We rent robots by the month to machine shops, where they load lathes and mills. We want our own floor-standing six-axis industrial robot arm, to run on the control cabinets that we already have.

1. Carry 12 kg, gripper included, with its centre up to 100 mm ahead of the tool face and 80 mm off its middle.
2. Reach 1.85 m from the floor axis to the centre of the wrist, and turn ±180° on the floor.
3. Speeds: 175°/s on the three main axes, 360°/s on the next two, 500°/s at the tool.
4. Return to a taught point within 0.1 mm.
5. Weigh no more than 330 kg. The base, with its plugs in, fits 900 × 600 mm.
6. Stand on our floor plates: three M16 bolts, one 345 mm ahead of the floor axis, two 100 mm behind it and 220.5 mm to either side. The rear two have 25 mm guide sleeves.
7. Tool face to ISO 9409-1-40-4-M6.
8. Our cabinets hold the drives. They give 3 × 260 V per motor and 24 V for brakes, and take positions by RS-485. The power connector is heavy-duty size 16B.
9. Bring 6 bar air and 24 V signals up the arm, and switch two air lines to the tool.
10. Work three shifts in coolant splash and chips.
11. Customers will crash it. A full-speed run past an end position may cost only cheap parts.
12. With the motors off, one person must be able to free any axis by hand. Positions must survive storage between hires.
13. Our fitters must be able to change any motor without taking a joint apart.
14. We need 1,500 a year, at €24,000 each or less without the cabinet.

The designer's answer:

**What 12 kg at 1.85 m asks of six axes**

The load's centre lies 100 mm ahead of the tool face. I put that face 85 mm from the wrist centre, so the lever is 185 mm, or 202 mm with the 80 mm side offset. That is 12 × 9.81 × 0.202 = 24 N m on the wrist, about 25 with its own tilting body. The tool axis sees 12 × 9.81 × 0.08 = 9.4 N m.

For the reach I set the shoulder 150 mm ahead of the floor axis. A 900 mm lower arm follows, then a forearm 795 mm long that stands 115 mm above the elbow: 150 + 900 + √(795² + 115²) = 1,853 mm.

The shoulder is the hard axis. I estimate 70 kg for the lower arm, 31 for the elbow, 18 for the forearm and 4 for the tilting body. Stretched level with the load, they need about 1,090 N m. A balancer or a parallel rod would relieve that, but adds joints that wear and get knocked in rental. A 10 N m motor on a 137 to 1 reducer gives 1,370 N m, or 1,160 rated after losses. I leave the balancer out, so the thin margin stays open until the masses are known.

**Iron arms, an aluminium elbow**

An aluminium lower arm is tempting. At the same outline it needs about 2.4 times the wall for the same stiffness, at 0.37 of the density, so it saves a tenth. Ductile iron is cheaper, and 330 kg allows it. The slimmest part of the arm is about 137 × 139 mm with 8 mm walls. As a plain box it sees 2.8 × 10⁶ / (0.17 × 10⁶) = 16 MPa at the shoulder's full peak torque, so stiffness rules.

Base, frame, lower arm and forearm tube are sand-cast iron with 3 mm of machining stock. The lower arm is cast round one long core. Its end openings take sheet covers, and two oval windows take rubber plugs. The elbow housing is cast aluminium. The fork and the steel tilting body are investment-cast for their close gear rooms. Both wrist covers are one gravity die casting, which doubles its number to 3,000 a year.

**Each axis in turn**

*Swivel.* A hollow reducer lets the harness rise through the middle, where a cable chain outside would catch chips. Gears of 20 and 100 teeth and a 25 to 1 reducer make 125. After losses, the 5 N m motor gives 500 N m rated and 1,500 peak; the reducer is rated at 980, which starts and stops may exceed briefly. Stretched out, the arm has about 170 kg m², so the peak brings it to 175°/s in 0.35 s.

*Shoulder.* The reducer is rated at 1,225 N m against the 1,090 needed, and its own bearings carry the arm.

*Elbow.* It needs about 240 N m. A 3 N m motor at 123 to 1 gives 295 after losses, and the reducer takes 410.

*Roll.* Two spur stages of 8 to 1 turn a 1.1 N m motor into 60 N m, against 25 needed. The tube runs in two 60 × 95 taper bearings 47 mm apart. About 170 N m of weight there makes 3.6 kN each, light work for that size. The last wheel is split, and six springs spread its halves: 6 × 107 N × 0.047 m = 30 N m. That exceeds the load's 25, so a held load doesn't open the mesh. Hard acceleration still does.

*Bend and turn.* Motors in the wrist would shorten the gear trains, but their cables would twist with the roll in the coolant, and a 134 mm motor doesn't go across an 84 mm fork gap. I keep all three wrist motors at the elbow. Two concentric shafts run through the forearm, and mitre and spur gears lead through the fork's cheeks to strain-wave reducers. These give 34 and 16 N m against 25 and 9.4. One motor type serves three axes, which helps the price.

The price also decides the mitre gears. Lapped spiral teeth would run quieter; straight ones are milled before hardening, and only their bores are ground. At 4,800 rpm the 42 mm pair runs at 10.6 m/s and will be heard. Handbooks keep straight bevels to about 5 m/s, so the tooth load at speed must be worked out before release; if it's too high, the teeth must be spiral.

**Customers will crash it**

A fixed swivel stop costs its own width and the bar's, about 30 mm at 194 mm radius, or 9° of the circle. So the stop pin swings 28° each way and leaves the full ±180°. It meets a tapered steel bar, which bends and is then renewed. The bar has ½ × 170 × 3.05² = 790 J to take; how far it bends is still to be worked out.

The shoulder carries ½ × 133 × 3.05² = 620 J at full speed. Polyurethane dampers on 30 mm steel posts run into buffers on the frame. I estimate 25 mm of squeeze and 60 kN at the end. The shoulder reducer's bearings take about the same force. At 158 mm radius it makes 9.5 kN m, which also passes through the swivel reducer's bearings. On the floor, the worst bolt stands 395 mm from the line through the other two, so it sees about 24 kN, well within an M16's proof load of 91 kN in class 8.8. The elbow has two larger dampers, which run against the lower arm itself.

**Lines that twist, and lines to the tool**

The harness lies in a slack turn in the base. Half the swivel's range over 0.95 m is 190° a metre, and the loop at the shoulder sees 230, against cables rated for 360. It ends in three plugs and an air coupling on a junction block under the elbow cover, so the trunk can be changed without rewiring motors. Rubber inserts grip and seal it where it leaves the swivel axis and where it enters the elbow.

A valve box on the elbow switches the air. Two hoses go on to the wrist in a conduit outside the forearm. It is easy to replace and can snag.

The connectors go on a plate behind the base. Inside it sit a board that reads six resolvers, its battery, and a board that releases the brakes. With the release buttons on the plate, one person would have to hold two of them at the base and still push the geared axis. So they are on a hand-held box with its own 24 V battery, which plugs into the plate by a 5 m lead and leaves one hand free to push. One box goes out with each robot. The thumb presses the button of one brake, and the fingers must hold a seventh at the back, so one stuck button frees nothing. The box opens the shoulder's and elbow's brakes in short pulses, so that the arm sinks in steps and doesn't fall.

**Building and repairing it**

The swivel reducer goes into the frame, the frame on the base, then the shoulder drive and the lower arm. The elbow, with forearm and four motors, is built on a bench and bolted on. The wrist follows, then harness, oil and covers. Each motor comes out with its pinion through its own pilot opening. The brake leaves with it, so the arm must first hang in a sling from a hoist, and oil above the opening be drained. A locking pin would fit only at set angles, and a dead motor can leave the arm at any. The shoulder motor's cover and the elbow motor's end cap each carry a plate that warns of the fall.

**Check against the brief**

1. Payload: met on static torque by five axes. To be tested at the shoulder, where 1,090 of 1,160 N m leaves 6 % and the masses are estimates. If the model's masses are higher, the motor must grow.
2. Reach and turn: met, 1,853 mm and ±180°.
3. Speeds: the gearing gives them with motors at about 3,600 to 4,800 rpm. Whether they reach that on 260 V must be asked of their maker; cycle heating is to be tested.
4. Return within 0.1 mm: to be tested. Position is measured only at the motors. The swivel gears' 0.2 mm of play makes 0.2 / 100 / 25 × 1,853 = 0.15 mm at full reach, so points must be approached from one side. If the cabinet can't do that, the swivel's wheel must be split like the roll's.
5. Mass: 285.5 kg specified. My estimates by link add up to 299 kg, only 9 % inside, so the first robot must be weighed. Base: met, 775 × 511 mm with the power plug in.
6. Floor plate: met, with 18 mm holes at the three places and 25 mm seats in the rear two.
7. Tool face: met, with four M6 on a 40 mm circle, a 50 mm spigot and a 25 mm recess.
8. Cabinet: met for 260 V, 24 V, RS-485 and the 16B connector. The buyer must still say whether its drives give the shoulder's 30 A peak, and whether it can read the brakes' check line.
9. Air and signals: met for signals as far as the valve box, and for air as far as the fork, where the conduit ends; the last hoses to the gripper hang free. How the conduit wraps as the forearm rolls is to be tested.
10. Three shifts in splash and chips: to be tested, as the gears' life isn't worked out; that sum has to come first. Joints and covers have seals. The 6 mm gap under the frame lets coolant into a well round the swivel reducer, so four 8 mm holes lead it out through the base's rim, level with the well's floor.
11. Crashes: to be tested on the three main axes, as the polyurethane's curve is an estimate and the reducers' bearings, which aren't cheap, take the shock. If their makers allow less than 60 kN and 9.5 kN m, the buffers must be longer and softer. Missed on the bend, which has only the controller's limits and past them strikes the fork. It needs a renewable buffer at each end, soft enough for its reducer, and may lose some travel. Still to be worked out are the energy at full speed, the squeeze that spares the reducer, the travel that this costs, and a place on the fork clear of the conduit's holder. The roll and turn have nothing to strike, so an overrun there costs at most the conduit, its holders and the hoses.
12. Freeing by hand: to be tested. The hand-held box opens any brake, with or without the cabinet's 24 V. How hard the geared axes are to push with one hand, and how long the pulses may be, has to be tried. At the wrist, 1.7 m from the shoulder, the stretched arm weighs 1,090 / 1.7 = 640 N, too much for one hand to raise, so the box carries a warning to hang it from a hoist before freeing anyone caught under it. Without a hoist the need is missed, so the buyer must say if one is always at hand; if not, the shoulder needs a balancer. Memory in storage: a 7.2 V battery keeps the counts; its life is to be worked out from the board's draw, which isn't set, and tested.
13. Motor change: met, as even the wrist's 42 mm pinions pass their 44 mm openings.
14. Price: not costed, so the €24,000 is an open point. Iron castings, one type of wrist motor, one type of wrist cover, straight mitre gears and motor-side measuring serve it.

The model that follows doesn't have the bend's buffers or the hand-held box yet. I won't release it until it has them.

design.py (build123d, millimetres) builds the pieces and their assembly, and ends with product, the parts list, where each made piece names the folder of its shop programs. Its other words: bodies: what moves as one, the first standing still; joins: how the copies of a body hold; joints: a tree, each at 0 in the pose drawn; stops: copies that meet at the end of a range; couples: gears, screws, belts and cables; followers: pushed along until they touch; cables: drawn only; order: each copy with the way it comes from, and how far; show: about six seconds of the product at work; stands: false if it is held, hung or bolted down; mounted: what a wall, door or bench holds; pushed: stays until it is moved on; yearly: how many are made in a year; spec: the ratings, loads, sizes and flows of such a product; turn: leaves its place by turning; drives: what moves each axis; tools: tool points with their payload. Part 1 of 6:

FILE: design.py
"""Six-axis floor robot: 12 kg payload, 1.85 m reach. Each link has X forward, Y to the left and Z up in the zero pose."""
import functools
import math
from bisect import bisect
from collections import defaultdict, namedtuple
from contextlib import contextmanager
from itertools import accumulate

from build123d import *


WAYS = {"+X": (1, 0, 0), "-X": (-1, 0, 0), "+Y": (0, 1, 0), "-Y": (0, -1, 0), "+Z": (0, 0, 1), "-Z": (0, 0, -1)}
FLIP = Rot(180, 0, 0)
Bolts = namedtuple("Bolts", "name spots size grip length head", defaults=["ISO4762"])  # spots lie on the tapped face and look toward the heads
Gear = namedtuple("Gear", "module teeth width shift", defaults=[0])
Ring = namedtuple("Ring", "bore outside width")
Key = namedtuple("Key", "d width length seat way")  # the shaft, the key, and the depths in shaft and hub
Motor = namedtuple("Motor", "name width corners pcd screw pilot bearing socket stack winding brake torque grams")
Lead = namedtuple("Lead", "plug x size screw gland thread gland_x")  # a motor's plug with its place and screw length, and the gland that it passes
Cycloid = namedtuple("Cycloid", "name flange pilot output length flange_from flange_to bore hub hub_top ratio torque grams")
Wave = namedtuple("Wave", "name size ratio torque outside width pcd screws cup boss boss_thick bore boss_pcd boss_screws hub hub_high shaft grams")


def polar(radius, angle):
    return radius * math.cos(math.radians(angle)), radius * math.sin(math.radians(angle))


def spot(way, x=0, y=0, z=0):
    """A place on a face that looks the given way."""
    return Plane((x, y, z), (0, 1, 0) if "X" in way else (1, 0, 0), WAYS[way]).location


def lift(height):
    return Pos(0, 0, height)


def circle(centre, pcd, count, start=0):
    return [centre * Pos(*polar(pcd / 2, start + k * 360 / count)) for k in range(count)]


def centres(a, b):
    return a.module * (a.teeth + b.teeth) / 2


def tip(gear):
    return gear.module * (gear.teeth + 2 + 2 * gear.shift)


def thinning(gear):
    return BACKLASH * max(1, gear.module)


SHOULDER_X, SHOULDER_Z, ARM_LENGTH, FOREARM_Z, FOREARM_LENGTH, FLANGE_X = 150, 445, 900, 115, 795, 85
POSE = {"swivel": 80, "shoulder": 20.5, "elbow": 27, "roll": 0, "bend": 42.5, "turn": 0}
RANGE = {"swivel": (-180, 180), "shoulder": (-95, 155), "elbow": (-180, 75), "roll": (-400, 400), "bend": (-120, 120), "turn": (-400, 400)}

# Shop practice
STOCK, FINE_STOCK = 3, 1.5  # machining stock on sand castings, and on die and investment castings
PRESS, DRIVE_FIT, SEAT, WIDE_SEAT = 0.012, 0.04, 0.008, 0.016  # interference of a keyed gear, of a pin or post, and of a small and a wide bearing's rings
SHRINK_FIT = 0.08  # of the taper bearings' cups, which go into the warmed aluminium housing and stay tight to 100 C
PLAY, PILOT_PLAY, SLIDE = 0.04, 0.02, 0.008  # off a spigot, off that of a motor or reducer, and off a journal on which a bearing slides
LEAD_IN, PRESSURE_ANGLE, RAMP_ANGLE = 0.5, 20, 20  # a seal's lip rides up a ramp on to its track
EDGE_BREAK = 0.3  # the open edges of the castings' milled faces are broken so much before painting
BACKLASH, SPLINE_PLAY = 0.05, 0.08  # off each tooth of a gear up to module 1, and in step with a larger module, as the flanks run as hardened; off each of a spline
ZERO_MARK = (4, 4)  # a reamed hole on each side of every axis: the two line up at zero, by eye or with gauge pins
PITCH = {3: 0.5, 4: 0.7, 5: 0.8, 6: 1, 8: 1.25, 10: 1.5, 12: 1.75}
CLEARANCE = {3: 3.4, 4: 4.5, 5: 5.5, 6: 6.6, 8: 9, 10: 11, 12: 13.5}
CAP_HEAD = {3: (5.5, 2.5), 4: (7, 3), 5: (8.5, 4), 6: (10, 5), 8: (13, 6), 10: (16, 8), 12: (18, 10)}  # ISO 4762: head, key
BUTTON_HEAD = {5: (9.5, 2.75, 3), 6: (10.5, 3.3, 4)}  # ISO 7380: head, height, key
OIL_THREAD, OIL_PITCH, OIL_LENGTH, OIL_RING = 10, 1, 8, Ring(10.2, 14, 1)  # plug DIN 908 on a copper ring DIN 7603
DRAIN_THREAD, DRAIN_PITCH, DRAIN_LENGTH = 14, 1.5, 10  # taper plug DIN 906
KEYS = {key.d: key for key in (Key(7, 2, 6, 1.2, 1), Key(8, 2, 10, 1.2, 1), Key(9, 3, 10, 1.8, 1.4), Key(10, 3, 16, 1.8, 1.4), Key(12, 4, 16, 2.5, 1.8), Key(16, 5, 16, 3, 2.3))}  # DIN 6885 A
GASKET, RUBBER_SHEET, COVER_GAP, FOAM_SHEET = 1, 1.2, 2, 3  # gaskets, fitted and free: rubber is squeezed by a sixth, foam by a third
CORD, CORD_SEAT, CORD_ROOM = 2, 1.6, 5.6  # O-ring cord; depth of its seat, and the seat's diameter over the pilot's
CORD_GLAND = (3, 2.7)  # a seat that squeezes the cord on a sleeve: its diameter over the bore's, and its depth
CORD_LEAD_IN, COLLAR_PLAY = (1.5, 0.3), 0.3  # the ramp ahead of that seat: its length, and the radius of its edges (ISO 3601-2); off the collar that pushes the ring down it
CORD_GROOVE = 2.5  # width of the groove in a flat joint, whose faces close metal to metal
DOWEL, SMALL_DOWEL = (6, 16), (4, 10)  # ISO 2338
DIAMOND = {DOWEL: (5.95, 1, 4), SMALL_DOWEL: (3.97, 0.8, 2.8)}  # a diamond pin's head: diameter, width of its two lands, width across the relief; they give 0.15 and 0.07 either way

# Bearings, the ball bearings with C3 play, and lip seals
BEARINGS = {"685": Ring(5, 11, 5), "688": Ring(8, 16, 5), "698": Ring(8, 19, 6), "6000": Ring(10, 26, 8), "6201": Ring(12, 32, 10), "6903": Ring(17, 30, 7),
            "6806": Ring(30, 42, 7), "6812": Ring(60, 78, 10), "RA5008": Ring(50, 66, 8), "32012": Ring(60, 95, 23)}
SEALS = {"Swivel seal": Ring(65, 90, 10), "Elbow seal": Ring(42, 55, 7), "Forearm seal": Ring(80, 100, 10), "Shaft seal": Ring(17, 28, 6), "Tube seal": Ring(17, 28, 6),
         "Centre seal": Ring(10, 14, 3), "Left wrist seal": Ring(70, 78, 5), "Right wrist seal": Ring(35, 42, 4), "Flange seal": Ring(50, 62, 7)}
SEAL_PRESS, SEAL_TRACK = 0.2, 14  # a lip seal is so much larger than its seat; an oil seal's track is plunge-ground, and on steel first induction-hardened over this length

# Motors and reducers
MOTOR_1 = Motor("Swivel motor", 105, 115, 130, 8, 80, Ring(20, 47, 14), 12, 76, 12, 24, 5, 7400)
MOTOR_2 = Motor("Shoulder motor", 125, 138, 155, 8, 100, Ring(25, 52, 15), 16, 90, 15, 28, 10, 12000)
MOTOR_3 = Motor("Elbow motor", 80, 83, 95, 6, 50, Ring(15, 32, 9), 10, 80, 10, 22, 3, 4000)
MOTOR_W = Motor("Wrist motor", 60, 61, 70, 4, 50, Ring(12, 28, 8), 8, 50, 8, 18, 1.1, 1700)
MOTOR_FLANGE, MOTOR_PILOT, MOTOR_NOSE, SHANK, RESOLVER, END_WALL = 9, 3, 8, 20, 14, 8
ANVIL_WAY = {8: 7, 10: 9, 12: 10, 16: 14}  # by the pinion's shank: a hole in the end cap, under the motor's or the elbow's cover, by which an anvil backs the shaft while the pinion goes in
MOTOR_SCREW = {4: 16, 6: 18, 8: 20}  # length by size
POWER_LEAD, RESOLVER_LEAD = Lead("Motor plug", -11, (16, 28, 13), 18, "Power gland", 25, -12), Lead("Resolver plug", 11, (9, 28, 7), 12, "Resolver gland", 16, 17)
LEADS, PLUG_SCREW_Y = (POWER_LEAD, RESOLVER_LEAD), 9
MOTOR_COVER_HIGH, MOTOR_COVER_WALL, MOTOR_COVER_INSET, GLAND_Z = 37, 5, 7, 16.5
REDUCER_1 = Cycloid("Swivel reducer", 250, 210, 176, 75, 23, 43, 71, 91, 80, 25, 980, (6300, 5400, 330, 1200, 145, 680))
REDUCER_2 = Cycloid("Shoulder reducer", 221, 182, 160, 80, 22, 40, 0, 34, 80, 137, 1225, (4000, 5350, 240, 1530, 300, 120))
REDUCER_3 = Cycloid("Elbow reducer", 165, 130, 112, 56, 16, 32, 43, 59, 60, 41, 410, (1800, 1700, 95, 430, 48, 210))
WAVE_5 = Wave("Bend reducer", 20, 80, 34, 70, 7.5, 62, 12, 21.3, 32, 4, 16, 24, 8, 21, 4.7, 9, (130, 56, 84))
WAVE_6 = Wave("Turn reducer", 17, 50, 16, 60, 6.5, 54, 12, 21.4, 27, 3.5, 11, 19, 6, 19, 4.6, 8, (70, 35, 55))
SHIM = 0.2  # friction shim under each flexspline; and the shim behind each mitre gear, chosen to set its mesh
CARRIER_RINGS = {"swivel": 80, "elbow": 50}  # O-rings under the hollow reducers' carriers

# Gears
PINION_1, WHEEL_1, PINION_2, PINION_3, WHEEL_3 = Gear(2, 20, 19), Gear(2, 100, 16), Gear(1.25, 18, 20), Gear(1, 30, 12), Gear(1, 90, 10)
PINION_4, LAY_WHEEL, LAY_PINION, TUBE_WHEEL = Gear(0.8, 13, 12, 0.4), Gear(0.8, 104, 10, -0.4), Gear(1.25, 12, 23, 0.4), Gear(1.25, 96, 13, -0.4)
BACKLASH_WHEEL = TUBE_WHEEL._replace(width=7)
SPUR, IDLER = Gear(1, 40, 6), Gear(1, 65, 6)
SMALL_MITRE, LARGE_MITRE = Gear(1.5, 18, 5.5), Gear(1.5, 28, 7)
SMALL_BACK, LARGE_BACK, HOLLOW_BACK, HOLLOW_SEAT = 20.5, 30, 36, 16  # mounting distances; bore of the gears on the hollow shaft
STEM, COLLAR, STEM_END = 8, 11, 11  # small shafts: diameter, shoulder, end from a mitre's apex
MITRE_SEAT, CENTRE_SEAT, LAY_SEAT = 7, 9, 12  # bores of the mitre gears, the centre shaft's gear and the lay wheel

# Base
BASE_R, BASE_TOP, BASE_REAR, BASE_HALF, BASE_WALL = 168, 222, -205, 135, 13
DECK_UNDER, DECK_TOP, WELL_R, BASE_MOUTH_R = 170, 195, 131, 130
FEET, FOOT_R, FOOT_HIGH = [(345, 0), (-100, 220.5), (-100, -220.5)], 35, 34
FLOOR_HOLE, GUIDE_SEAT = 18, 25  # M16 floor bolts; H7 seats for two guide sleeves
BASE_WINDOW = (96, 40, 165)  # half width, sill, lintel
BASE_COVER_D, BASE_COVER_Z, SHEET = 296, 6, 2
BAR_AT, BAR, BAR_TIP, BAR_HIGH, BAR_DEEP, BAR_BOSS = spot("+Z", 194, 0, 145), 28, 14, 100, 55, 72  # the stop bar bends to take up an overrun, and is then renewed
BAR_SCREW, BAR_SCREW_AT = (8, 20), BAR_AT * spot("+Y", 0, BAR / 2, -BAR_DEEP / 2)  # set screw, and its tip
MARK_BLOCK, MARK_BLOCK_TOP, MARK_BLOCK_AT = (154, 183, -21, 21, 5), 246, Rot(0, 0, 155)
HOUSING_REAR, HOUSING_FLANGE, HOUSING_LOW, HOUSING_EAVE, PLATE = -292, 18, 10, 206, 5
HOUSING_ENDS = {"rear": (-BASE_HALF + 4, BASE_HALF - 4, HOUSING_LOW + 4, HOUSING_EAVE), "front": (-BASE_HALF, BASE_HALF, HOUSING_LOW, BASE_TOP - 4)}  # sides, floor and top
HOUSING_SCREW_INSET, PANEL_SCREW_INSET, HOUSING_ROUND = 13, 6.5, 18
PANEL_MIDDLE, PANEL_SIZE = (0, (HOUSING_LOW + 4 + HOUSING_EAVE) / 2), (2 * BASE_HALF - 8, HOUSING_EAVE - HOUSING_LOW - 4)
# Lines round the housing: its end, the inset from the edge there, and how far the corners pass inside its screws
HOUSING_CORD, HOUSING_MOUTH, HOUSING_BACK, PANEL_CORD, PANEL_MOUTH = ("front", 6, 8.5), ("front", 10, 13), ("rear", 8, 14.5), ("rear", 13, 10.5), ("rear", 17, 15.5)
PANEL = spot("-X", HOUSING_REAR) * Rot(0, 0, 180)  # inner face of the connector plate: x to the right, y up
POWER_AT, POWER_CUTOUT, POWER_DEEP, FITTING_DEEP = (15, 160), (82, 35), 18, 8  # cut-out of a size 16B heavy-duty connector
SIGNAL_AT, USER_AT, AIR_AT, EARTH_AT, SOCKET_THREAD, AIR_THREAD = (-62, 160), (-95, 150), (-102, 112), (95, 165), 16, 12
BOARD_AT, BOARD_SIZE, BRAKE_BOARD_AT, BRAKE_BOARD_SIZE, BOARD, BOARD_INSET, STANDOFF = (-10, 110), (150, 62), (0, 54), (170, 42), 1.6, 4.5, 12
RESOLVER_SOCKETS, SUPPLY_SOCKET, BATTERY_SOCKET, BRAKE_SOCKET, RELEASE_SOCKET = [(-50 + 20 * k, -22) for k in range(6)], (-57, 22), (55, 22), (79, 0), (-79, 0)  # on the boards
COIL_SOCKETS, RELEASE_AT = [(-66 + 22 * k, -12) for k in range(6)], (-102, 80)  # one for each brake, on its board; the plate's socket for the hand-held release box
BATTERY_AT, BATTERY = (96, 112), (30, 52, 16)
STRAP, STRAP_WIDE = [(-42, 0), (-27, 0), (-27, 16), (27, 16), (27, 0), (42, 0)], 16  # middle line of the strip
REDUCER_1_AT = spot("+Z", z=DECK_TOP)
SLEEVE_1, SLEEVE_3, SLEEVE_FLANGE, SLEEVE_PLAY = (58, 100, 136), (37, 67, 96), 5, 0.1  # bore, flange, length
SLEEVE_SPIGOT = (70, 8)  # above it the swivel sleeve is slimmer, and lets the oil down to the drain
SLEEVE_1_AT, BASE_COVER_AT, STRAP_AT = lift(DECK_UNDER), spot("-Z", z=BASE_COVER_Z - GASKET), Pos(*BATTERY_AT) * FLIP * Rot(0, 0, 90)

# Harness: each line's diameter and place in the bundle to the elbow, and in the thicker one below the frame
BUNDLE, TRUNK_OFFSET = [(15, -5, 0), (9, 8, 0), (6, 4.5, 8.3), (6, 4.5, -8.3)], -7.5
MOTOR_LINES, TRUNK_LINES = [(11, 11.5, -8.5), (5, 1.5, -17), (11, 11.5, 8.5), (5, 1.5, 17)], [(d, x + TRUNK_OFFSET, y) for d, x, y in BUNDLE]
CLIP, WIDE_CLIP, CLIP_LEGS = Ring(25, 30.6, 15), Ring(40, 45.6, 15), 2
SWIVEL_GRIP, ELBOW_GRIP, GRIP_LENGTH, ELBOW_GRIP_DEEP = 80, 39, 12, 7.5
GRIP_OVERSIZE, GRIP_KEY = 1.055, (10, 4)  # its seat squeezes a grip shut on the lines, and a rib keeps it from turning with them
BASE_CLIP = Rot(0, 0, 120) * spot("-Z", 76, 0, DECK_UNDER) * Rot(0, 0, 180)
COIL_R, COIL_LOW, COIL_RISE = 138, 48, 17  # the slack turn in the base

# Frame
DISC_R, DISC_LOW, DISC_TOP, CEILING = 150, 228, 311, 293
RING_R, RING_LEFT, RING_RIGHT, DISH_R, RING_FLOOR = 136, -20, -128, 110, -72
BUTTRESS_X, WEB_DRAFT = -24, 1.5
BUTTRESS, BUTTRESS_SIDES = [(BUTTRESS_X, 290), (BUTTRESS_X, 385, 60), (46, 520, 30), (150, 445), (110, 290)], (-48, -94)
RING_PAD, RING_BOSS, RIB_END, RIB_WIDE = (40, 4), (56, 516), (6, 410), 24  # the pad on top of the ring; the boss behind it, and the rib down from that
BRACKET_HOLES = [spot("+Y", x, y, z) for (x, z), y in ((RING_BOSS, RING_LEFT + 8), (RIB_END, RING_LEFT - 7))]  # M10, for the user's cable bracket
HUMP_ROWS = [(0, -116, -54, 280, 323, 12), (66, -114, -55, 280, 321, 12), (100, -100, -56, 280, 318, 12), (116, -82, -57, 280, 306, 10)]
COLLAR_R, GRIP_AT = 47, lift(320)
SWIVEL_GRIP_KEY = Pos(0, SWIVEL_GRIP / 2 - 1)
PEDESTAL = [(52, 280), (52, 440), (240, 440), (236, 350, 20), (143, 250, 12), (90, 250)]
# Past each end of the shoulder's range, a damper on the lower arm runs into a buffer on the frame. The 620 J of full speed squeeze the two by 25 mm
# and end at 60 kN; the damper's post yields at 100 kN
DAMPER, DAMPER_R, DAMPER_ANGLE, OVERRUN = Ring(30, 38, 50), 158, 20, 2
BUFFER, BUFFER_STUD, BUFFER_R, BUFFER_Y = Ring(0, 50, 50), (10, 16), 161, -126
STOP_BLOCK_SIDES, STOP_BLOCK_HALF, STOP_BLOCK_HEEL = (-60, -152), 29, (14, 262)
STOP_FACES = {way: Pos(SHOULDER_X, STOP_BLOCK_SIDES[0], SHOULDER_Z) * Rot(0, end + way * (DAMPER_ANGLE + OVERRUN), 0) * Pos(way * (DAMPER.outside / 2 + BUFFER.width), 0, BUFFER_R)
              for way, end in zip((-1, 1), RANGE["shoulder"])}
BUFFER_SEATS = [face * Rot(0, 0, way * WEB_DRAFT) * spot("-X" if way > 0 else "+X", y=BUFFER_Y - STOP_BLOCK_SIDES[0]) for way, face in STOP_FACES.items()]
MOTOR_1_AT = spot("+Z", -centres(PINION_1, WHEEL_1), 0, 316) * Rot(0, 0, 180)
MOTOR_2_AT = spot("+Y", SHOULDER_X, -50, SHOULDER_Z) * Rot(0, 0, -90)
PAD_LOW, STOP_BOSS_X, STOP_PIN, STOP_PIVOT, STOP_THREAD, STOP_SWING = 256, -202, (14, 57, 11.5), 12, 10, 28  # stop pin: width, length, thickness as faced
STOP_PLATE, STOP_SHOULDER = 12, 12  # the plate that it is cut from; the least length of its screw's shoulder, ISO 7379
STOP_AT = spot("-X", -188, 0, 285)  # its y points down
HUB_SEAT_Y, HEAD_SEAT_Y = 160, 132  # the lower arm's two flanges, to the right of the middle
REDUCER_2_AT = spot("+Y", SHOULDER_X, -HUB_SEAT_Y, SHOULDER_Z)
GUIDE_AT, GUIDE_WIDE, GUIDE_HOLE = spot("+Z", 36, 88, 312) * Rot(0, 0, -90), 56, 26
GUIDE, GUIDE_SHEET = [(-44, 0), (0, 0), (0, 80)], 4
GUIDE_EYE = spot("+X", GUIDE_SHEET / 2, 0, 58)
HARNESS_DROP = 38  # degrees, toward the loop under the lower arm
FRAME_CLIP = Pos(BUTTRESS_X, BUTTRESS_SIDES[0], 333) * Rot(0, 0, WEB_DRAFT) * spot("-X", y=-26) * Rot(0, 0, 90 - HARNESS_DROP)

# Lower arm, with X along it and Z outward: x, front, rear, inner, outer, fullness, parting
ARM_PARTING = 170
ARM_ROWS = [(x, front, rear, inner, outer, (4, 7), ARM_PARTING) for x, front, rear, inner, outer in [
    (-120, -120, 120, 140, 262), (30, -117, 118, 140, 267), (110, -97, 106, 140, 278), (200, -80, 95, 140, 285), (390, -73, 84, 140, 286),
    (600, -64, 73, 140, 279), (720, -72, 72, 130, 258), (830, -81, 81, 125, 230), (984, -84, 84, 125, 220)]]
ROOM_ROWS = [(x, front, rear, inner, outer, (4, 6), mid) for x, front, rear, inner, outer, mid in [
    (108, -84, 93, 185, 267, 200), (165, -75, 89, 182, 274, 196), (230, -70, 85, 149, 277, 174), (390, -65, 76, 148, 278, 173),
    (600, -56, 65, 148, 271, 173), (720, -63, 63, 140, 249, 173), (818, -68, 68, 140, 222, 173)]]
HUB_R, HEAD_R, HUB_FACE, HEAD_FACE, ARM_STEP = 120, 84, 155, 128, 182
HUB_DISH, HEAD_DISH = (82, 185, 240, 204), (58, 152, 203, 148)  # radius, floor, cover's seat, cover's diameter
OVALS, OVAL, OVAL_SEAT = (362, 566), (70, 38), 142
ARM_BOSSES = [(spot("-Z", 722, 42, 138), 26, 15), (spot("-Z", 757, 56, 140), 20, 17)]  # place, diameter, height
POST_DEEP, POST_WALL, POST_BARB = 60, 10, 0.8
ARM_DAMPERS = [spot("-Z", *polar(DAMPER_R, side * DAMPER_ANGLE), HUB_FACE) for side in (1, -1)]
ARM_AT = Plane((0, 0, 0), (0, 0, 1), (0, -1, 0)).location
HUB_GROMMET, HUB_GROMMET_HIGH, HUB_GROMMET_X, HUB_CLIP = 60, 34, -30, spot("+Z", 32, 21, HUB_DISH[1]) * Rot(0, 0, 90)
HUB_COVER_AT, HEAD_COVER_AT, SLEEVE_3_AT = lift(HUB_DISH[2] + GASKET), Pos(ARM_LENGTH, 0, HEAD_DISH[2] + GASKET), spot("-Z", ARM_LENGTH, 0, HEAD_DISH[1])
CARRIER_2_AT, CARRIER_3_AT = spot("-Z", z=HUB_SEAT_Y), spot("-Z", ARM_LENGTH, 0, HEAD_SEAT_Y)

# Elbow: x, right, left, low, high, corner radius
SPLIT_X, NOSE_X, CHAMBER_X, MOTOR_PLATE = 102, 244, 152, 15
GEARBOX_ROWS = [(100.5, -121, 131, 14, 240, 16), (135, -117, 124, 20, 237, 26), (168, -106, 111, 30, 228, 46), (205, -82, 88, 44, 200, 58), (245.5, -63, 63, 52, 178, 62)]
APRON_ROWS = [(100.5, -116, 171, -93, 106, 16), (126, -114, 167, -90, 102, 18), (172, -80, 70, 36, 96, 24)]
CHEEK_R, CHEEK_LEFT, CHEEK_RIGHT, BOSS_R, BOSS_Y, BOSS_FLOOR = 91, -73, -120.5, 54, -46, -62
CHAMBER_R, LAY_ROOM_R, NOSE_R, BATH_MOUTH = 65, 46, 57, 125  # the mouth is milled, and just passes the tube wheels
BATH_ROWS = [(122, -88, 112, 38, 212, 20), (146, -88, 106, 39, 212, 26), (168, -90, 97, 44, 210, 40), (200, -71, 77, 54, 191, 52)]
COVER_WALL, COVER_ROUND, COVER_DRAFT, COVER_LUG = 3, 16, 2, 4
COVER_CORNER = COVER_WALL / 2  # inside radius where the lobes meet, and along the screws' notches
LIMITER, LIMITER_FLANGE = Ring(6.2, 8.4, COVER_LUG + COVER_GAP), (11.5, 1)  # keeps the screws' load off the plastic
UPPER_LOBE = [(SPLIT_X, 240), (-56, 231), (-95, 137), (-93, 56), (-70, 36), (SPLIT_X, 30)]
LOWER_LOBE = [(SPLIT_X, 106), (-76, 44), (-52, -78), (SPLIT_X, -92)]
UPPER_SIDES, LOWER_SIDES = (-108, 118), (-98, 158)
UPPER_BLEND, LOWER_BLEND = (UPPER_LOBE[1], 36), (LOWER_LOBE[2], 45)  # the corner of each lobe that is blended more widely, and its radius
SKIRT = (13, 34)  # the sides flare so far, over this length, toward the rim
# The cover's screws: y, z, the way their notch opens, and its length
COVER_SCREWS = [(124.5, 210, 0, 40), (124.5, 126, 0, 40), (164.5, 54, 0, 40), (164.5, -62, 0, 40), (-100, 200, 180, 200), (-100, 120, 180, 200), (60, 233, 90, 200), (-50, 233, 90, 200)]
REDUCER_3_AT = spot("+Y", 0, -HEAD_SEAT_Y, 0)
MOTOR_3_AT = spot("+Y", centres(PINION_3, WHEEL_3), BOSS_Y, 0) * Rot(0, 0, -90)
ROLL_AXIS = spot("+X", z=FOREARM_Z)  # turned pieces on the forearm's axis measure from axis 3
LAY_ANGLE, MOTOR_4_ANGLE = 45, 160
LAY_AXIS = ROLL_AXIS * Pos(*polar(centres(LAY_PINION, TUBE_WHEEL), LAY_ANGLE))
MOTOR_AXES = {"roll": LAY_AXIS * Pos(*polar(centres(PINION_4, LAY_WHEEL), MOTOR_4_ANGLE)), "bend": ROLL_AXIS * Pos(-centres(SPUR, SPUR), 0), "turn": ROLL_AXIS * Pos(centres(SPUR, SPUR), 0)}
MOTOR_FACE_X = SPLIT_X - MOTOR_PLATE
WRIST_MOTORS = {axis: at * lift(MOTOR_FACE_X) * Rot(0, 180, 0) for axis, at in MOTOR_AXES.items()}
PLATE_OUTLINE = [(-31, 41, 6), (42, 41, 12), (106, 100, 16), (106, 222, 16), (-46, 222, 16), (-86, 172, 16), (-86, 100, 6), (-68.5, 100, 4), (-68.5, 60.5, 24), (-44, 60.5)]
PLATE_CORD, PLATE_CORD_AT, ROLL_PINION_WAY = (0, 66, centres(LAY_PINION, TUBE_WHEEL), LAY_ROOM_R + 6), ROLL_AXIS * Rot(0, 0, LAY_ANGLE) * lift(SPLIT_X), 20  # its O-ring runs round both axes
PLATE_DOWELS = [spot("-X", SPLIT_X, y, z) for y, z in [(84, 96), (-62, 180)]]
TURN_GEAR_X, BEND_GEAR_X, LAY_WHEEL_X, LAY_PINION_X, TUBE_WHEEL_X = 105, 118, 116, 128, 137  # rear faces
# The backlash wheel turns freely on the tube wheel's hub, behind a circlip. Six springs of 107 N, half in each wheel, spread the two with 30 N m against the
# lay pinion's flanks, so the mesh sets itself and yields to run-out. For fitting they are wound up by one tooth, and a gauge pin holds them
WHEEL_HUB, WHEEL_BORE, CIRCLIP_ROOM = Ring(53, 60, 10), 32, 76
CIRCLIP, CIRCLIP_SLOT, CIRCLIP_LUG, CIRCLIP_GAP = Ring(57, 66, 2), 2.15, (5, 7.4, 2.5), 6.3  # DIN 471 60 x 2; a lug's width, height and hole
WHEEL_SPRING, SPRING_WIRE, SPRING_COILS, SPRING_FREE = Ring(5, 8, 18), 1.5, 7, 22
SPRING_R, SPRING_POCKET = 47, (21, 12.5, 4.2)  # length, width, depth
SPRING_SPOTS, WINDING_HOLE = [Rot(0, 0, 30 + 60 * k) * Pos(SPRING_R, 0, TUBE_WHEEL_X) for k in range(6)], Pos(-SPRING_R, 0, TUBE_WHEEL_X)
ELBOW_DAMPER, ELBOW_POST_DEEP = Ring(30, 66, 50), 44  # the 84 J of full speed squeeze its wall by 10 mm, and end at 17 kN
ELBOW_DAMPERS = [spot("-Y", 138, -116, z) for z in (80, 178)]
USER_PORTS = [spot("+X", 126, y, -60) for y in (128, 100)]
ELBOW_GRIP_KEY = spot("+Y", 0, BOSS_Y, ELBOW_GRIP / 2 - 1)
BRACKET_AT, BRACKET_WIDE, BRACKET_SHEET = spot("+Y", -46, BOSS_Y, 0) * Rot(0, 0, 180), 44, 3
BRACKET, DISTRIBUTOR, DISTRIBUTOR_Y = [(-22, 0), (0, 0), (0, 120)], (40, 62, 57), 58
DISTRIBUTOR_AT = spot("+X", BRACKET_AT.position.X + BRACKET_SHEET / 2, DISTRIBUTOR_Y)
# The bundle's plugs on the distributor, in the order of threading; each passes the elbow sleeve beside the lines before it: name, thread of its coupling ring, x, z
TRUNK_PLUGS, TRUNK_PLUG_LONG, TRUNK_PLUG_NOSE = [("Trunk plug", 23, -2, 4), ("Resolver trunk plug", 17, -31, -5), ("User plug", 12, -24, 21), ("Air coupling", 10, -8, -22)], 26, 8
BOX_AT, BOX, BOX_LID, BOX_FEET = (69, 52, 267), (160, 94, 60), 14, 5
VALVE_PLATE = [(-14, 2, 6), (160, 2, 6), (178, 30, 10), (222, 30, 6), (222, 106, 6), (-14, 106, 6)]
SPACER, SHORT_SPACER, HOSE, HOLDER_HIGH = Ring(6.6, 14, 25), Ring(6.6, 14, 12), 25, 28
LOAD_PAD_Z = BOX_AT[2] - BOX_FEET - PLATE - SPACER.width
LOAD_PADS, LOAD_PAD_END = [(122, -42, 107), (106, 3, 41), (106, 68, 107)], 164  # rear end and sides; a rib stays over the cover's screw between the last two
HOLDER_AT = spot("+Z", 208, 66, BOX_AT[2] - BOX_FEET)
BOX_PORTS = [spot("+X", BOX[0] / 2, -20, z) for z in (13, 36)]
BOX_VENT = spot("-Y", 0, -BOX[1] / 2, 25)
CONDUIT_PORT = spot("+X", BOX[0] / 2, HOLDER_AT.position.Y - BOX_AT[1], HOLDER_HIGH - BOX_FEET)

# Oil plugs
SWIVEL_FILLER, SWIVEL_LEVEL, SHOULDER_PLUGS = spot("+Z", -28, 80, DISC_TOP - 4), spot("+Y", -30, DISC_R - 10, 285.5), circle(MOTOR_2_AT, 156, 2)  # the swivel's gears stand half in oil
SWIVEL_DRAIN = Rot(0, 0, -80) * spot("+X", BASE_R - 4, 0, 184)
WELL_DRAIN, WELL_DRAINS = (8, 32), [Rot(0, 0, angle) * spot("+X", BASE_R - 12, 0, DECK_TOP + 8.5) for angle in (-110, -45, 45, 110)]  # diameter and depth; they let coolant out of the well
ELBOW_PLUGS, ELBOW_FILLER, ELBOW_DRAIN = [spot("+Y", -6, BOSS_Y, z) for z in (-37, 37)], spot("+Z", 132, -20, LOAD_PAD_Z), spot("-X", MOTOR_FACE_X, 4, 62)
WRIST_PLUG = spot("+Z", -80, 14, 19.5)
FORK_PLUG_X, TILT_PLUGS = -120, [spot("-X", -44.5), spot("+Z", 53, 0, 39)]

# Forearm: stations measured from axis 3
TUBE_REAR, TUBE_FRONT, TUBE_FLANGE, TUBE_FLANGE_D, TUBE_PILOT = 142, 643, 14, 122, 56
TUBE_THREAD_X, TUBE_SEAL_X, REAR_BEARING_X, FRONT_BEARING_X, LOCKNUT = 150.5, 156, 162, 209, Ring(60, 80, 11)
TUBE_JOURNAL, TUBE_RELIEF = BEARINGS["32012"].bore + WIDE_SEAT, (57, REAR_BEARING_X - 1, 3)  # the cones turn under the load, so they are tight too; diameter, start and width
TUBE_SKIN = [(60, 256, 6), (46, 292, 90), (41, 380, 400), (40, 560)]  # radius, station, blend
TUBE_FACE_DRAFT = 2  # as cast, the flange's face rises so much more toward the bore
CARRIER_D, CARRIER_PILOT, CARRIER_DEEP = 72, 50, 12
HOLLOW_SHAFT, CENTRE_SHAFT = (12, 20), 10
HOLLOW_SPAN = (TUBE_SEAL_X + 2, TUBE_FRONT - CARRIER_DEEP - 3)  # beyond each end of it, one journal carries a seal and a bearing
STEADY, STEADY_X = Ring(CENTRE_SHAFT + 0.05, HOLLOW_SHAFT[0] - 0.2, 12), 375  # bonded in the hollow shaft, which is packed with grease, it halves the centre shaft's span
CENTRE_FLOAT = 1  # room behind the centre shaft's rear bearing; the front one locates the shaft, and bears on the hollow shaft's end
HOLLOW_KEY, MITRE_KEY = KEYS[7]._replace(d=HOLLOW_SEAT), KEYS[MITRE_SEAT]
HOLLOW_KEY_X, CENTRE_KEY_X, LAY_KEY_X, KEY_INSET = 132, 109, 118, 5  # the keys' middles; that of a mitre gear from its back

# Wrist, about its centre
IDLER_X = -centres(SPUR, IDLER)
ROOT_X, FORK_REAR = 2 * IDLER_X, TUBE_FRONT - FOREARM_LENGTH
ROOT_STATION = FOREARM_LENGTH + ROOT_X
FORK_R, ROOT_R, FORK_RIM, FORK_GAP, FORK_FLOOR, FORK_HALF, THROAT_X = 53, 45, 10, 42, 48, 57, -76
TRAIN_Y, CARTRIDGE_TOP, CARTRIDGE_FLANGE, LARGE_CARTRIDGE = 62.5, 61, (62, 5), 46
IDLER_LIP = Ring(17, 26, 0.8)  # an idler's bearing lies between this lip and a circlip
BORE_CLIP, BORE_CLIP_SLOT, BORE_CLIP_EDGE, BORE_CLIP_LUG, BORE_CLIP_GAP = Ring(16.4, 20, 1), 1.1, 1.5, (4, 4.1, 2), 5  # DIN 472 19 x 1; a lug's width, height and hole
IDLER_HUB_Y = TRAIN_Y - BORE_CLIP_SLOT - BORE_CLIP_EDGE
LID_FLANGE, LID_ROOM, LID_HIGH = 6, 13, 20
BEND_SPLINE_Y, HUB_FLANGE, LEFT_BEARING_Y, RIGHT_BEARING_Y = 50, (84, 4), 26, 27
# The bend bearings are preloaded against each other with about 300 N, by two shims that are ground to the measured stack; the left one also sets the body's place.
# Their journals go chilled into the inner rings
SHIM_ROOM, BEND_PRELOAD = 0.5, 0.06
LEFT_SHIM, RIGHT_SHIM = (Ring(BEARINGS[size].bore + 0.2, outside, SHIM_ROOM + BEND_PRELOAD / 2) for size, outside in (("6812", 67), ("6806", 34)))
BARREL_R, BARREL_HALF, SNOUT_R, SNOUT_X = 46, 41, 40.5, 65
TURN_SPLINE_X, TURN_BEARING_X, OUTPUT_BEARING_X, CAP_X, RING_NUT = 49.1, 21.5, 59, 78, Ring(50, 59, 5)
TOOL_SPIGOT, TOOL_RECESS, TOOL_PCD, TOOL_DOWEL = 50, 25, 40, 6  # ISO 9409-1-40-4-M6
WAVE_5_AT, WAVE_6_AT, TOOL_AXIS = spot("+Y", y=BEND_SPLINE_Y), spot("-X", TURN_SPLINE_X), spot("+X")
CUP_5_SEAT, CUP_6_SEAT = BEND_SPLINE_Y - WAVE_5.cup - SHIM, TURN_SPLINE_X + WAVE_6.cup + SHIM
WAVE_KEY_Y, CAP_PINCH = BEND_SPLINE_Y + 6, 0.2  # the cap stands so far off the snout, and clamps the bearing
CARTRIDGES = [spot("+Y", ROOT_X), spot("-Y", ROOT_X), spot("-Y")]
NECK_R, FORK_FLATS = 56, [spot("+Z", z=44), spot("-Z", z=-44)]
WRIST_HOLDER_AT, FORK_PLUGS = FORK_FLATS[0] * Pos(-100, 0), [flat * Pos(FORK_PLUG_X, 0) for flat in FORK_FLATS]
LID_DOWELS = [Pos(*polar(FORK_R - FORK_RIM / 2, angle)) for angle in (-60, 60)]
SHIM_RINGS = {"Mitre shim": Ring(7, 13, SHIM), "Hollow mitre shim": Ring(16, 22, SHIM), "Idler spacer": Ring(8, 14, 1.4)}  # DIN 988


def housed(bearing):
    """The steel bore that grips a bearing's outer ring."""
    return bearing.outside - (SEAT if bearing.outside < 50 else WIDE_SEAT)


def key_spot(key, middle):
    """The floor of a keyseat in a shaft along Z."""
    return spot("+X", key.d / 2 - key.seat, 0, middle) * Rot(0, 0, 90)


def shank_key(motor):
    key = KEYS[motor.socket]
    return key, SHANK - MOTOR_NOSE - 2 - key.length / 2


def motor_bolts(motor, at):
    return Bolts("motor screws", circle(at, motor.pcd, 4, 45), motor.screw, MOTOR_FLANGE, MOTOR_SCREW[motor.screw])


def motor_length(motor):
    return 8 + 2 * motor.bearing.width + 2 * motor.winding + motor.stack + motor.brake + RESOLVER + 4 + END_WALL


def motor_cover_bolts(motor, at):
    return Bolts("cover screws", circle(at, motor.corners - 2 * MOTOR_COVER_INSET, 4, 45), 4, 30, 35)


def corners(centre, size, inset):
    return [(centre[0] + i * (size[0] / 2 - inset), centre[1] + j * (size[1] / 2 - inset)) for i in (-1, 1) for j in (-1, 1)]


def holder_bolts(at):
    return Bolts("holder screws", [at * Pos(0, y) for y in (-26, 26)], 4, 5, 10)


def clip_bolts(at, spacer=SPACER):
    return Bolts("clip screw", [at], 6, spacer.width + CLIP_LEGS, 35 if spacer is SPACER else 25)


def clip_eye(clip):
    """The middle of a clip's loop, from its foot."""
    return Pos(-clip.bore / 2 - 8.5, 0, clip.outside / 2 + 0.2)


def earth_bolts(at):
    return Bolts("earth screw", [at], 5, 1, 6)


def plug_bolts(lead, at):
    return Bolts("plug screw", [at * Pos(lead.x, PLUG_SCREW_Y)], 3, lead.size[2], lead.screw)


def lid_bolts(at):
    line = FORK_RIM / 2
    places = [polar(FORK_R - line, a) for a in (-90, -30, 30, 90)] + [(IDLER_X, side * ((FORK_R + ROOT_R) / 2 - line)) for side in (-1, 1)]
    return Bolts("cover screws", [at * Pos(*p) for p in places] + [at * Pos(ROOT_X, 0) * Pos(*polar(ROOT_R - line, a)) for a in (100, 180, 260)], 4, LID_FLANGE, 12)


# Bolted joints: cap screws of class 12.9, all set with sealing thread-locker
CARRIER_1_BOLTS = Bolts("carrier screws", circle(REDUCER_1_AT * FLIP, 142, 9, 20), 12, DECK_TOP - DECK_UNDER, 40)
CASE_1_BOLTS = Bolts("reducer screws", circle(REDUCER_1_AT * lift(REDUCER_1.flange_to) * FLIP, 231, 12, 15), 10, 20, 35)
CARRIER_2_BOLTS = Bolts("carrier screws", circle(spot("+Z", z=HUB_SEAT_Y), 128, 18, 10), 12, HUB_DISH[1] - HUB_SEAT_Y, 40)
CASE_2_BOLTS = Bolts("reducer screws", circle(REDUCER_2_AT * lift(REDUCER_2.flange_to) * FLIP, 202, 16, 11.25), 10, 18, 35)
CARRIER_3_BOLTS = Bolts("carrier screws", circle(spot("+Z", ARM_LENGTH, 0, HEAD_SEAT_Y), 88, 18, 10), 8, HEAD_DISH[1] - HEAD_SEAT_Y, 30)
CASE_3_BOLTS = Bolts("reducer screws", circle(REDUCER_3_AT * lift(REDUCER_3.flange_to) * FLIP, 149, 12, 15), 8, 16, 35)  # 2.4 diameters deep in the aluminium
WHEEL_1_BOLTS = Bolts("hub screws", circle(lift(REDUCER_1.hub_top), 81, 6), 5, 8, 16)
WHEEL_3_BOLTS = Bolts("hub screws", circle(lift(REDUCER_3.hub_top), 51, 6), 4, 4, 10)
SLEEVE_1_BOLTS = Bolts("sleeve screws", circle(SLEEVE_1_AT * FLIP, 86, 3), 5, SLEEVE_FLANGE, 12)
SLEEVE_3_BOLTS = Bolts("sleeve screws", circle(SLEEVE_3_AT * FLIP, 55, 3), 4, SLEEVE_FLANGE, 12)
BASE_COVER_BOLTS = Bolts("cover screws", circle(BASE_COVER_AT * lift(-GASKET), 280, 6, 30), 5, SHEET + GASKET, 10, "ISO7380")
HOUSING_BOLTS = Bolts("housing screws", [spot("-X", BASE_REAR, *p) for p in corners(PANEL_MIDDLE, PANEL_SIZE, HOUSING_SCREW_INSET)], 8, BASE_REAR - HOUSING_REAR, 100)
PANEL_BOLTS = Bolts("panel screws", [PANEL * Pos(*PANEL_MIDDLE) * Rot(0, 0, turn) * Pos(*p) for turn in (0, 180) for p in
                                     [(u, PANEL_SIZE[1] / 2 - PANEL_SCREW_INSET) for u in (-85, 0, 85)] + [(PANEL_SIZE[0] / 2 - PANEL_SCREW_INSET, v) for v in (-42, 42)]], 5, PLATE, 16, "ISO7380")
POWER_BOLTS = Bolts("connector screws", [Pos(*p, PLATE) for p in corners(POWER_AT, (103, 32), 0)], 4, 4, 8)
PLATE_EARTH, BASE_EARTH, ARM_EARTH = Pos(*EARTH_AT) * FLIP, spot("-X", BASE_REAR, -60, 188), spot("+Z", -20, -30, HUB_DISH[1]) * Rot(0, 0, 180)
LUG_REACH = 16  # from an earth screw to its lead
STRAP_BOLTS = Bolts("strap screws", [Pos(BATTERY_AT[0], BATTERY_AT[1] + y) * FLIP for y in (-37, 37)], 4, 1, 5)
BOARD_POSTS = corners(BOARD_AT, BOARD_SIZE, BOARD_INSET) + corners(BRAKE_BOARD_AT, BRAKE_BOARD_SIZE, BOARD_INSET)
GUIDE_BOLTS = Bolts("guide screws", [GUIDE_AT * Pos(-30, y) for y in (-19, 19)], 6, GUIDE_SHEET, 12)
HUB_COVER_BOLTS = Bolts("cover screws", circle(HUB_COVER_AT * lift(-GASKET), HUB_DISH[3] - 15, 6, 30), 5, SHEET + GASKET, 10, "ISO7380")
HEAD_COVER_BOLTS = Bolts("cover screws", circle(HEAD_COVER_AT * lift(-GASKET), HEAD_DISH[3] - 13, 4, 45), 5, SHEET + GASKET, 10, "ISO7380")
PLATE_BOLTS = Bolts("plate screws", [spot("-X", SPLIT_X, y, z) for y, z in [(-26, 47.5), (26, 47.5), (62, 76), (95, 125), (91, 206), (8, 215), (-36, 184), (-78, 122), (-60, 75)]], 6, MOTOR_PLATE, 25)
COVER_BOLTS = Bolts("cover screws", [spot("-X", SPLIT_X, y, z) for y, z, _, _ in COVER_SCREWS], 6, LIMITER.width + LIMITER_FLANGE[1], 16)
BRACKET_BOLTS = Bolts("bracket screws", [BRACKET_AT * Pos(-13, y) for y in (-12, 12)], 4, BRACKET_SHEET, 10)
VALVE_PLATE_BOLTS = Bolts("load screws", [spot("+Z", x, y, LOAD_PAD_Z) for x, y in [(114, 22), (114, 86), (136, 54)]], 6, SPACER.width + PLATE, 40, "ISO7380")
BOX_BOLTS = Bolts("box screws", [spot("+Z", *p, BOX_AT[2] - BOX_FEET) for p in corners(BOX_AT, BOX, 18)], 4, BOX_FEET + 3, 12)
BOX_LID_BOLTS = Bolts("lid screws", [Pos(*p, BOX[2] - BOX_LID) for p in corners((0, 0), BOX, 7)], 4, 8, 16)
VALVE_BOLTS = Bolts("valve screws", [Pos(x, -16, 8) for x in (-12, 12)], 3, 18, 25)
DISTRIBUTOR_BOLTS = Bolts("distributor screws", [Pos(8, y) * FLIP for y in (-14, 14)], 4, BRACKET_SHEET, 12)
TUBE_WHEEL_BOLTS = Bolts("wheel screws", circle(lift(TUBE_REAR) * FLIP, 43, 12), 5, 8, 20)
WRIST_BOLTS = Bolts("wrist screws", [s for start in (75, 105) for s in circle(spot("+X", FORK_REAR), 106, 2, start)], 8, TUBE_FLANGE, 25)
CARTRIDGE_BOLTS = Bolts("cartridge screws", circle(lift(FORK_FLOOR), 54, 3, 60), 3, CARTRIDGE_FLANGE[1], 10)
HUB_BOLTS = Bolts("hub screws", circle(lift(FORK_FLOOR), 77, 12, 15), 3, HUB_FLANGE[1], 10)
CAP_BOLTS = Bolts("cap screws", circle(lift(SNOUT_X), 73.5, 8, 22.5), 3, CAP_X - SNOUT_X - 3, 16)
SPLINE_5_BOLTS = Bolts("spline screws", circle(lift(BEND_SPLINE_Y), WAVE_5.pcd, WAVE_5.screws, 30), 3, WAVE_5.width, 12)
SPLINE_6_BOLTS = Bolts("spline screws", [s for k, s in enumerate(circle(lift(TURN_SPLINE_X - WAVE_6.width), WAVE_6.pcd, WAVE_6.screws)) if k % 6], 3, WAVE_6.width, 12)  # none beside the bend bearings
CUP_5_BOLTS = Bolts("flexspline screws", circle(lift(CUP_5_SEAT), WAVE_5.boss_pcd, WAVE_5.boss_screws), 3, SHIM + WAVE_5.boss_thick + SHEET, 10)
CUP_6_BOLTS = Bolts("flexspline screws", circle(lift(CUP_6_SEAT) * FLIP, WAVE_6.boss_pcd, WAVE_6.boss_screws), 3, SHIM + WAVE_6.boss_thick + SHEET, 10)

# One diamond pin clocks each link on its reducer, and the wrist on the forearm; each looks out of the casting that it is pressed in, with its X in line with the pilot
CARRIER_1_DOWEL, CASE_1_DOWEL = REDUCER_1_AT * Pos(71, 0), REDUCER_1_AT * Pos(115.5, 0, REDUCER_1.flange_to) * FLIP
CARRIER_2_DOWEL, CASE_2_DOWEL = CARRIER_2_AT * Pos(-50, 0), REDUCER_2_AT * Pos(101, 0, REDUCER_2.flange_to) * FLIP
CARRIER_3_DOWEL, CASE_3_DOWEL = CARRIER_3_AT * Pos(-34, 0), REDUCER_3_AT * Rot(0, 0, 90) * Pos(74.5, 0, REDUCER_3.flange_to) * FLIP
WRIST_DOWEL = spot("+X", FORK_REAR, 0, 53) * Rot(0, 0, 90)
HOUSING_DOWELS = [spot("-X", BASE_REAR, y, 207) for y in (-121, 121)]


# Features. Those that a machine cuts are listed in FEATURES as a piece is built, for its program.
FEATURES, CUTTERS = [], []


def moved(bolts, place):
    return bolts._replace(spots=[place * s for s in bolts.spots])


def outline(points):
    """A polygon; a third number rounds that corner."""
    with BuildSketch() as sketch:
        with BuildLine():
            Polyline(*[p[:2] for p in points], close=True)
        make_face()
        for u, v, radius in [p for p in points if len(p) > 2]:
            fillet(sketch.vertices().sort_by_distance((u, v, 0))[0], radius)
    shape = sketch.face()
    return shape if shape.normal_at().Z > 0 else -shape


def oblong(u0, u1, v0, v1, radius):
    with BuildSketch() as sketch:
        with Locations(((u0 + u1) / 2, (v0 + v1) / 2)):
            RectangleRounded(u1 - u0, v1 - v0, radius)
    return sketch.face()


def pear(u0, r0, u1, r1):
    """Two circles on the first axis, joined by their tangents."""
    angle = math.degrees(math.acos((r0 - r1) / (u1 - u0)))
    (a, b), (c, d) = polar(r0, angle), polar(r1, angle)
    with BuildSketch() as sketch:
        with BuildLine():
            ThreePointArc((u0 + a, b), (u0 - r0, 0), (u0 + a, -b))
            Line((u0 + a, -b), (u1 + c, -d))
            ThreePointArc((u1 + c, -d), (u1 + r1, 0), (u1 + c, d))
            Line((u1 + c, d), (u0 + a, b))
        make_face()
    return sketch.face()


def disc(diameter, u=0, v=0):
    return Pos(u, v) * Face(Wire.make_circle(diameter / 2))


def across(axis, level):
    """The sketch plane across an axis: y and z on X, x and z on Y, x and y on Z."""
    return {"X": Plane.YZ.offset(level), "Y": Plane.XZ.offset(-level), "Z": Plane.XY.offset(level)}[axis]


def lofted(axis, sections, ruled=True):
    return Solid.make_loft([(across(axis, level) * shape).outer_wire() for level, shape in sections], ruled)


def boxy(axis, rows, ruled=True):
    """A loft through rounded rectangles: level, two ranges and the corner radius."""
    return lofted(axis, [(row[0], oblong(*row[1:])) for row in rows], ruled)


def prism(axis, shape, start, end, draft=0):
    with BuildPart() as solid:
        extrude(across(axis, start) * shape, amount=abs(end - start), dir=WAYS[("+" if end > start else "-") + axis], taper=draft)
    return solid.part


def spun(points):
    """A profile of radius and height, revolved about Z."""
    return Solid.revolve(Plane.XZ * outline(points), 360, Axis.Z)


def steps(start, *lands):
    """A stepped contour: from the start, each land's diameter and the height at which it ends."""
    levels = [start] + [end for _, end in lands]
    return [(d / 2, z) for (d, end), begin in zip(lands, levels) for z in (begin, end)]


def ramp(d, edge, way, rise=LEAD_IN):
    """The cone, upward, between the edge of a seal's track and its full diameter; way is 1 if the track lies above the edge."""
    return [(d / 2 - rise, edge), (d / 2, edge + way * round(rise / math.tan(math.radians(RAMP_ANGLE)), 1))][::way]


def broken(points, size, sharp=0):
    """The closed profile with a chamfer on each square outside corner, but for those on the sharp diameter."""
    out = []
    for before, here, after in zip(points[-1:] + points[:-1], points, points[1:] + points[:1]):
        a, b = Vector(before[:2]) - Vector(here[:2]), Vector(after[:2]) - Vector(here[:2])
        if len(here) == 2 and here[0] not in (0, sharp / 2) and abs(a.dot(b)) < 1e-9 and a.X * a.Y == 0 and a.cross(b).Z < 0 and size:
            cut = min(size, 0.4 * a.length, 0.4 * b.length)
            out += [tuple(Vector(here) + way.normalized() * cut)[:2] for way in (a, b)]
        else:
            out.append(here)
    return out


def turned(outside, inside=None, edge=LEAD_IN, sharp=0):
    """Revolves what lies between two contours, both given upward, with a lead-in on every edge."""
    inside = inside or [(0, outside[0][1]), (0, outside[-1][1])]
    FEATURES.append(dict(kind="turn", outside=outside, inside=inside, edge=edge, sharp=sharp))
    revolve(Plane.XZ * outline(broken(outside + [p for p in inside[::-1] if p not in outside], edge, sharp)), Axis.Z)


def blind(diameter, mouth, floor):
    """The inner contour of a recess in one end."""
    contour = [(diameter / 2, mouth), (diameter / 2, floor), (0, floor)]
    return contour if floor > mouth else contour[::-1]


@contextmanager
def machining():
    """The features inside are taken out of the casting together."""
    CUTTERS.append([])
    yield
    add(CUTTERS.pop(), mode=Mode.SUBTRACT)

def machined(kind, name, spots, cutter, **sizes):
    spots = spots if isinstance(spots, list) else [spots]
    FEATURES.append(dict(kind=kind, name=name, spots=spots, cutter=cutter, **sizes))
    if CUTTERS:
        CUTTERS[-1] += [s * cutter for s in spots]
    else:
        add([s * cutter for s in spots], mode=Mode.SUBTRACT)


def faced(name, at, shape, over=12):
    """Takes the stock off a face that is open all round."""
    machined("face", name, at, Solid.extrude(shape, (0, 0, over)), shape=shape, depth=0, over=over)


def pocket(name, at, shape, depth, over=0.5):
    machined("pocket", name, at, Solid.extrude(lift(-depth) * shape, (0, 0, depth + over)), shape=shape, depth=depth, over=over)


def cord_groove(at, line):
    """The groove of an O-ring that runs round the outline of a shape."""
    outer, inner = (line.outer_wire().offset_2d(side * CORD_GROOVE / 2) for side in (1, -1))
    machined("groove", "O-ring groove", at, Solid.extrude(lift(-CORD_SEAT) * Face(outer, [inner]), (0, 0, CORD)), line=line, width=CORD_GROOVE, depth=CORD_SEAT)


def necked(name, d, start, width):
    """A square groove round a turned piece."""
    FEATURES.append(dict(kind="neck", name=name, d=d, start=start, width=width))
    add(spun(steps(start, (d + 2 * width, start + width)) + steps(start + width, (d, start))), mode=Mode.SUBTRACT)


def recessed(name, d, start, width):
    """A square groove in the bore of a turned piece."""
    FEATURES.append(dict(kind="recess", name=name, d=d, start=start, width=width))
    add(spun(steps(start, (d, start + width)) + steps(start + width, (0, start))), mode=Mode.SUBTRACT)


def bored(name, at, d, depth, fit=False, over=0.5, island=0):
    """A flat-bottomed bore or spot face. A fit is finished to size and has a lead-in."""
    mouth = [(d / 2, -LEAD_IN), (d / 2 + LEAD_IN, 0), (island / 2, 0)] if fit else [(d / 2, over), (island / 2, over)]
    machined("bore", name, at, spun([(island / 2, -depth), (d / 2, -depth), *mouth]), d=d, depth=depth, fit=fit, island=island, over=0 if fit else over)


def drilled(name, at, d, depth, over=0.5):
    machined("drill", name, at, spun([(0, -depth - 0.18 * d), (d / 2, -depth), (d / 2, over), (0, over)]), d=d, depth=depth, over=over)


def reamed(name, at, d, depth, spare=1):
    """The drill goes deeper than the reamer by the spare."""
    core, deep = d - 0.2, depth + spare
    floor = [(0, -deep - 0.18 * core), (core / 2, -deep), (core / 2, -depth)] if spare else [(0, -depth - 0.3 * d)]
    machined("ream", name, at, spun(floor + [(d / 2, -depth), (d / 2, -0.3), (d / 2 + 0.3, 0), (0, 0)]), d=core, depth=deep, size=d, length=depth, over=0)


def threaded(name, at, size, length, pitch=None, deep=None, over=0):
    pitch = pitch or PITCH[size]
    core, deep = round(size - pitch + 0.001, 1), deep or length + 2 * pitch
    machined("tap", name, at, spun([(0, -deep - 0.18 * core), (core / 2, -deep), (core / 2, -length), (size / 2, -length), (size / 2, over), (0, over)]), d=core, depth=deep, size=size, length=length, pitch=pitch, over=over)


def tapped(bolts, turns_to_spare=2):
    threaded(bolts.name, bolts.spots, bolts.size, bolts.length - bolts.grip + turns_to_spare * PITCH[bolts.size])


def cleared(bolts):
    drilled(bolts.name, [s * lift(bolts.grip) for s in bolts.spots], CLEARANCE[bolts.size], bolts.grip + 0.5)


def oil_port(at, deep, over=0, turns_to_spare=2):
    if over:
        bored("oil plug seat", at, OIL_RING.outside + 4, 0, over=over)
    threaded("oil plug", at, OIL_THREAD, OIL_LENGTH - OIL_RING.width + turns_to_spare * OIL_PITCH, OIL_PITCH, deep)


def pilot(name, at, d, depth):
    """A pilot bore with the seat of an O-ring round its mouth."""
    spots = at if isinstance(at, list) else [at]
    bored("O-ring seat", spots, d + CORD_ROOM, CORD_SEAT)
    bored(name, [s * lift(-CORD_SEAT) for s in spots], d, depth - CORD_SEAT, fit=True)


def motor_seat(motor, at):
    pilot("motor pilot", at, motor.pilot, MOTOR_PILOT + 1)
    tapped(motor_bolts(motor, at))


def sleeve_bore(carrier, flange, d, ring):
    """The way of a cable sleeve through a link's wall: one O-ring seals on the reducer's carrier, another on the sleeve."""
    (over, deep), (length, edge) = CORD_GLAND, CORD_LEAD_IN
    bored("carrier ring seat", carrier, ring + 2 * CORD, CORD_SEAT)
    bored("sleeve ring seat", flange, d + over, length + deep)
    seat = (d + over) / 2
    mouth = seat + length * math.tan(math.radians(RAMP_ANGLE))
    wall = [(seat, -length - edge), (seat, -length, edge), (mouth, 0, edge), (mouth + edge, 0)]
    machined("ramp", "sleeve ring lead-in", flange, spun([(0, -length - edge), *wall, (mouth + edge, edge), (0, edge)]), wall=wall, depth=length)
    bored("sleeve bore", carrier * lift(-CORD_SEAT), d, (carrier.position - flange.position).length - CORD_SEAT - 1, fit=True)


def dowel_holes(at, dowel=DOWEL, deeper=0, spare=1):
    reamed("dowels", at, dowel[0], dowel[1] / 2 + deeper, spare)


def zero_mark(at):
    reamed("zero mark", at, *ZERO_MARK, spare=0)


def key_outline(key):
    reach = (key.length - key.width) / 2
    return pear(-reach, key.width / 2, reach, key.width / 2)


def keyseat(key, middle):
    machined("slot", "keyseat", key_spot(key, middle), Solid.extrude(key_outline(key), (0, 0, key.width)), key=key, depth=0)
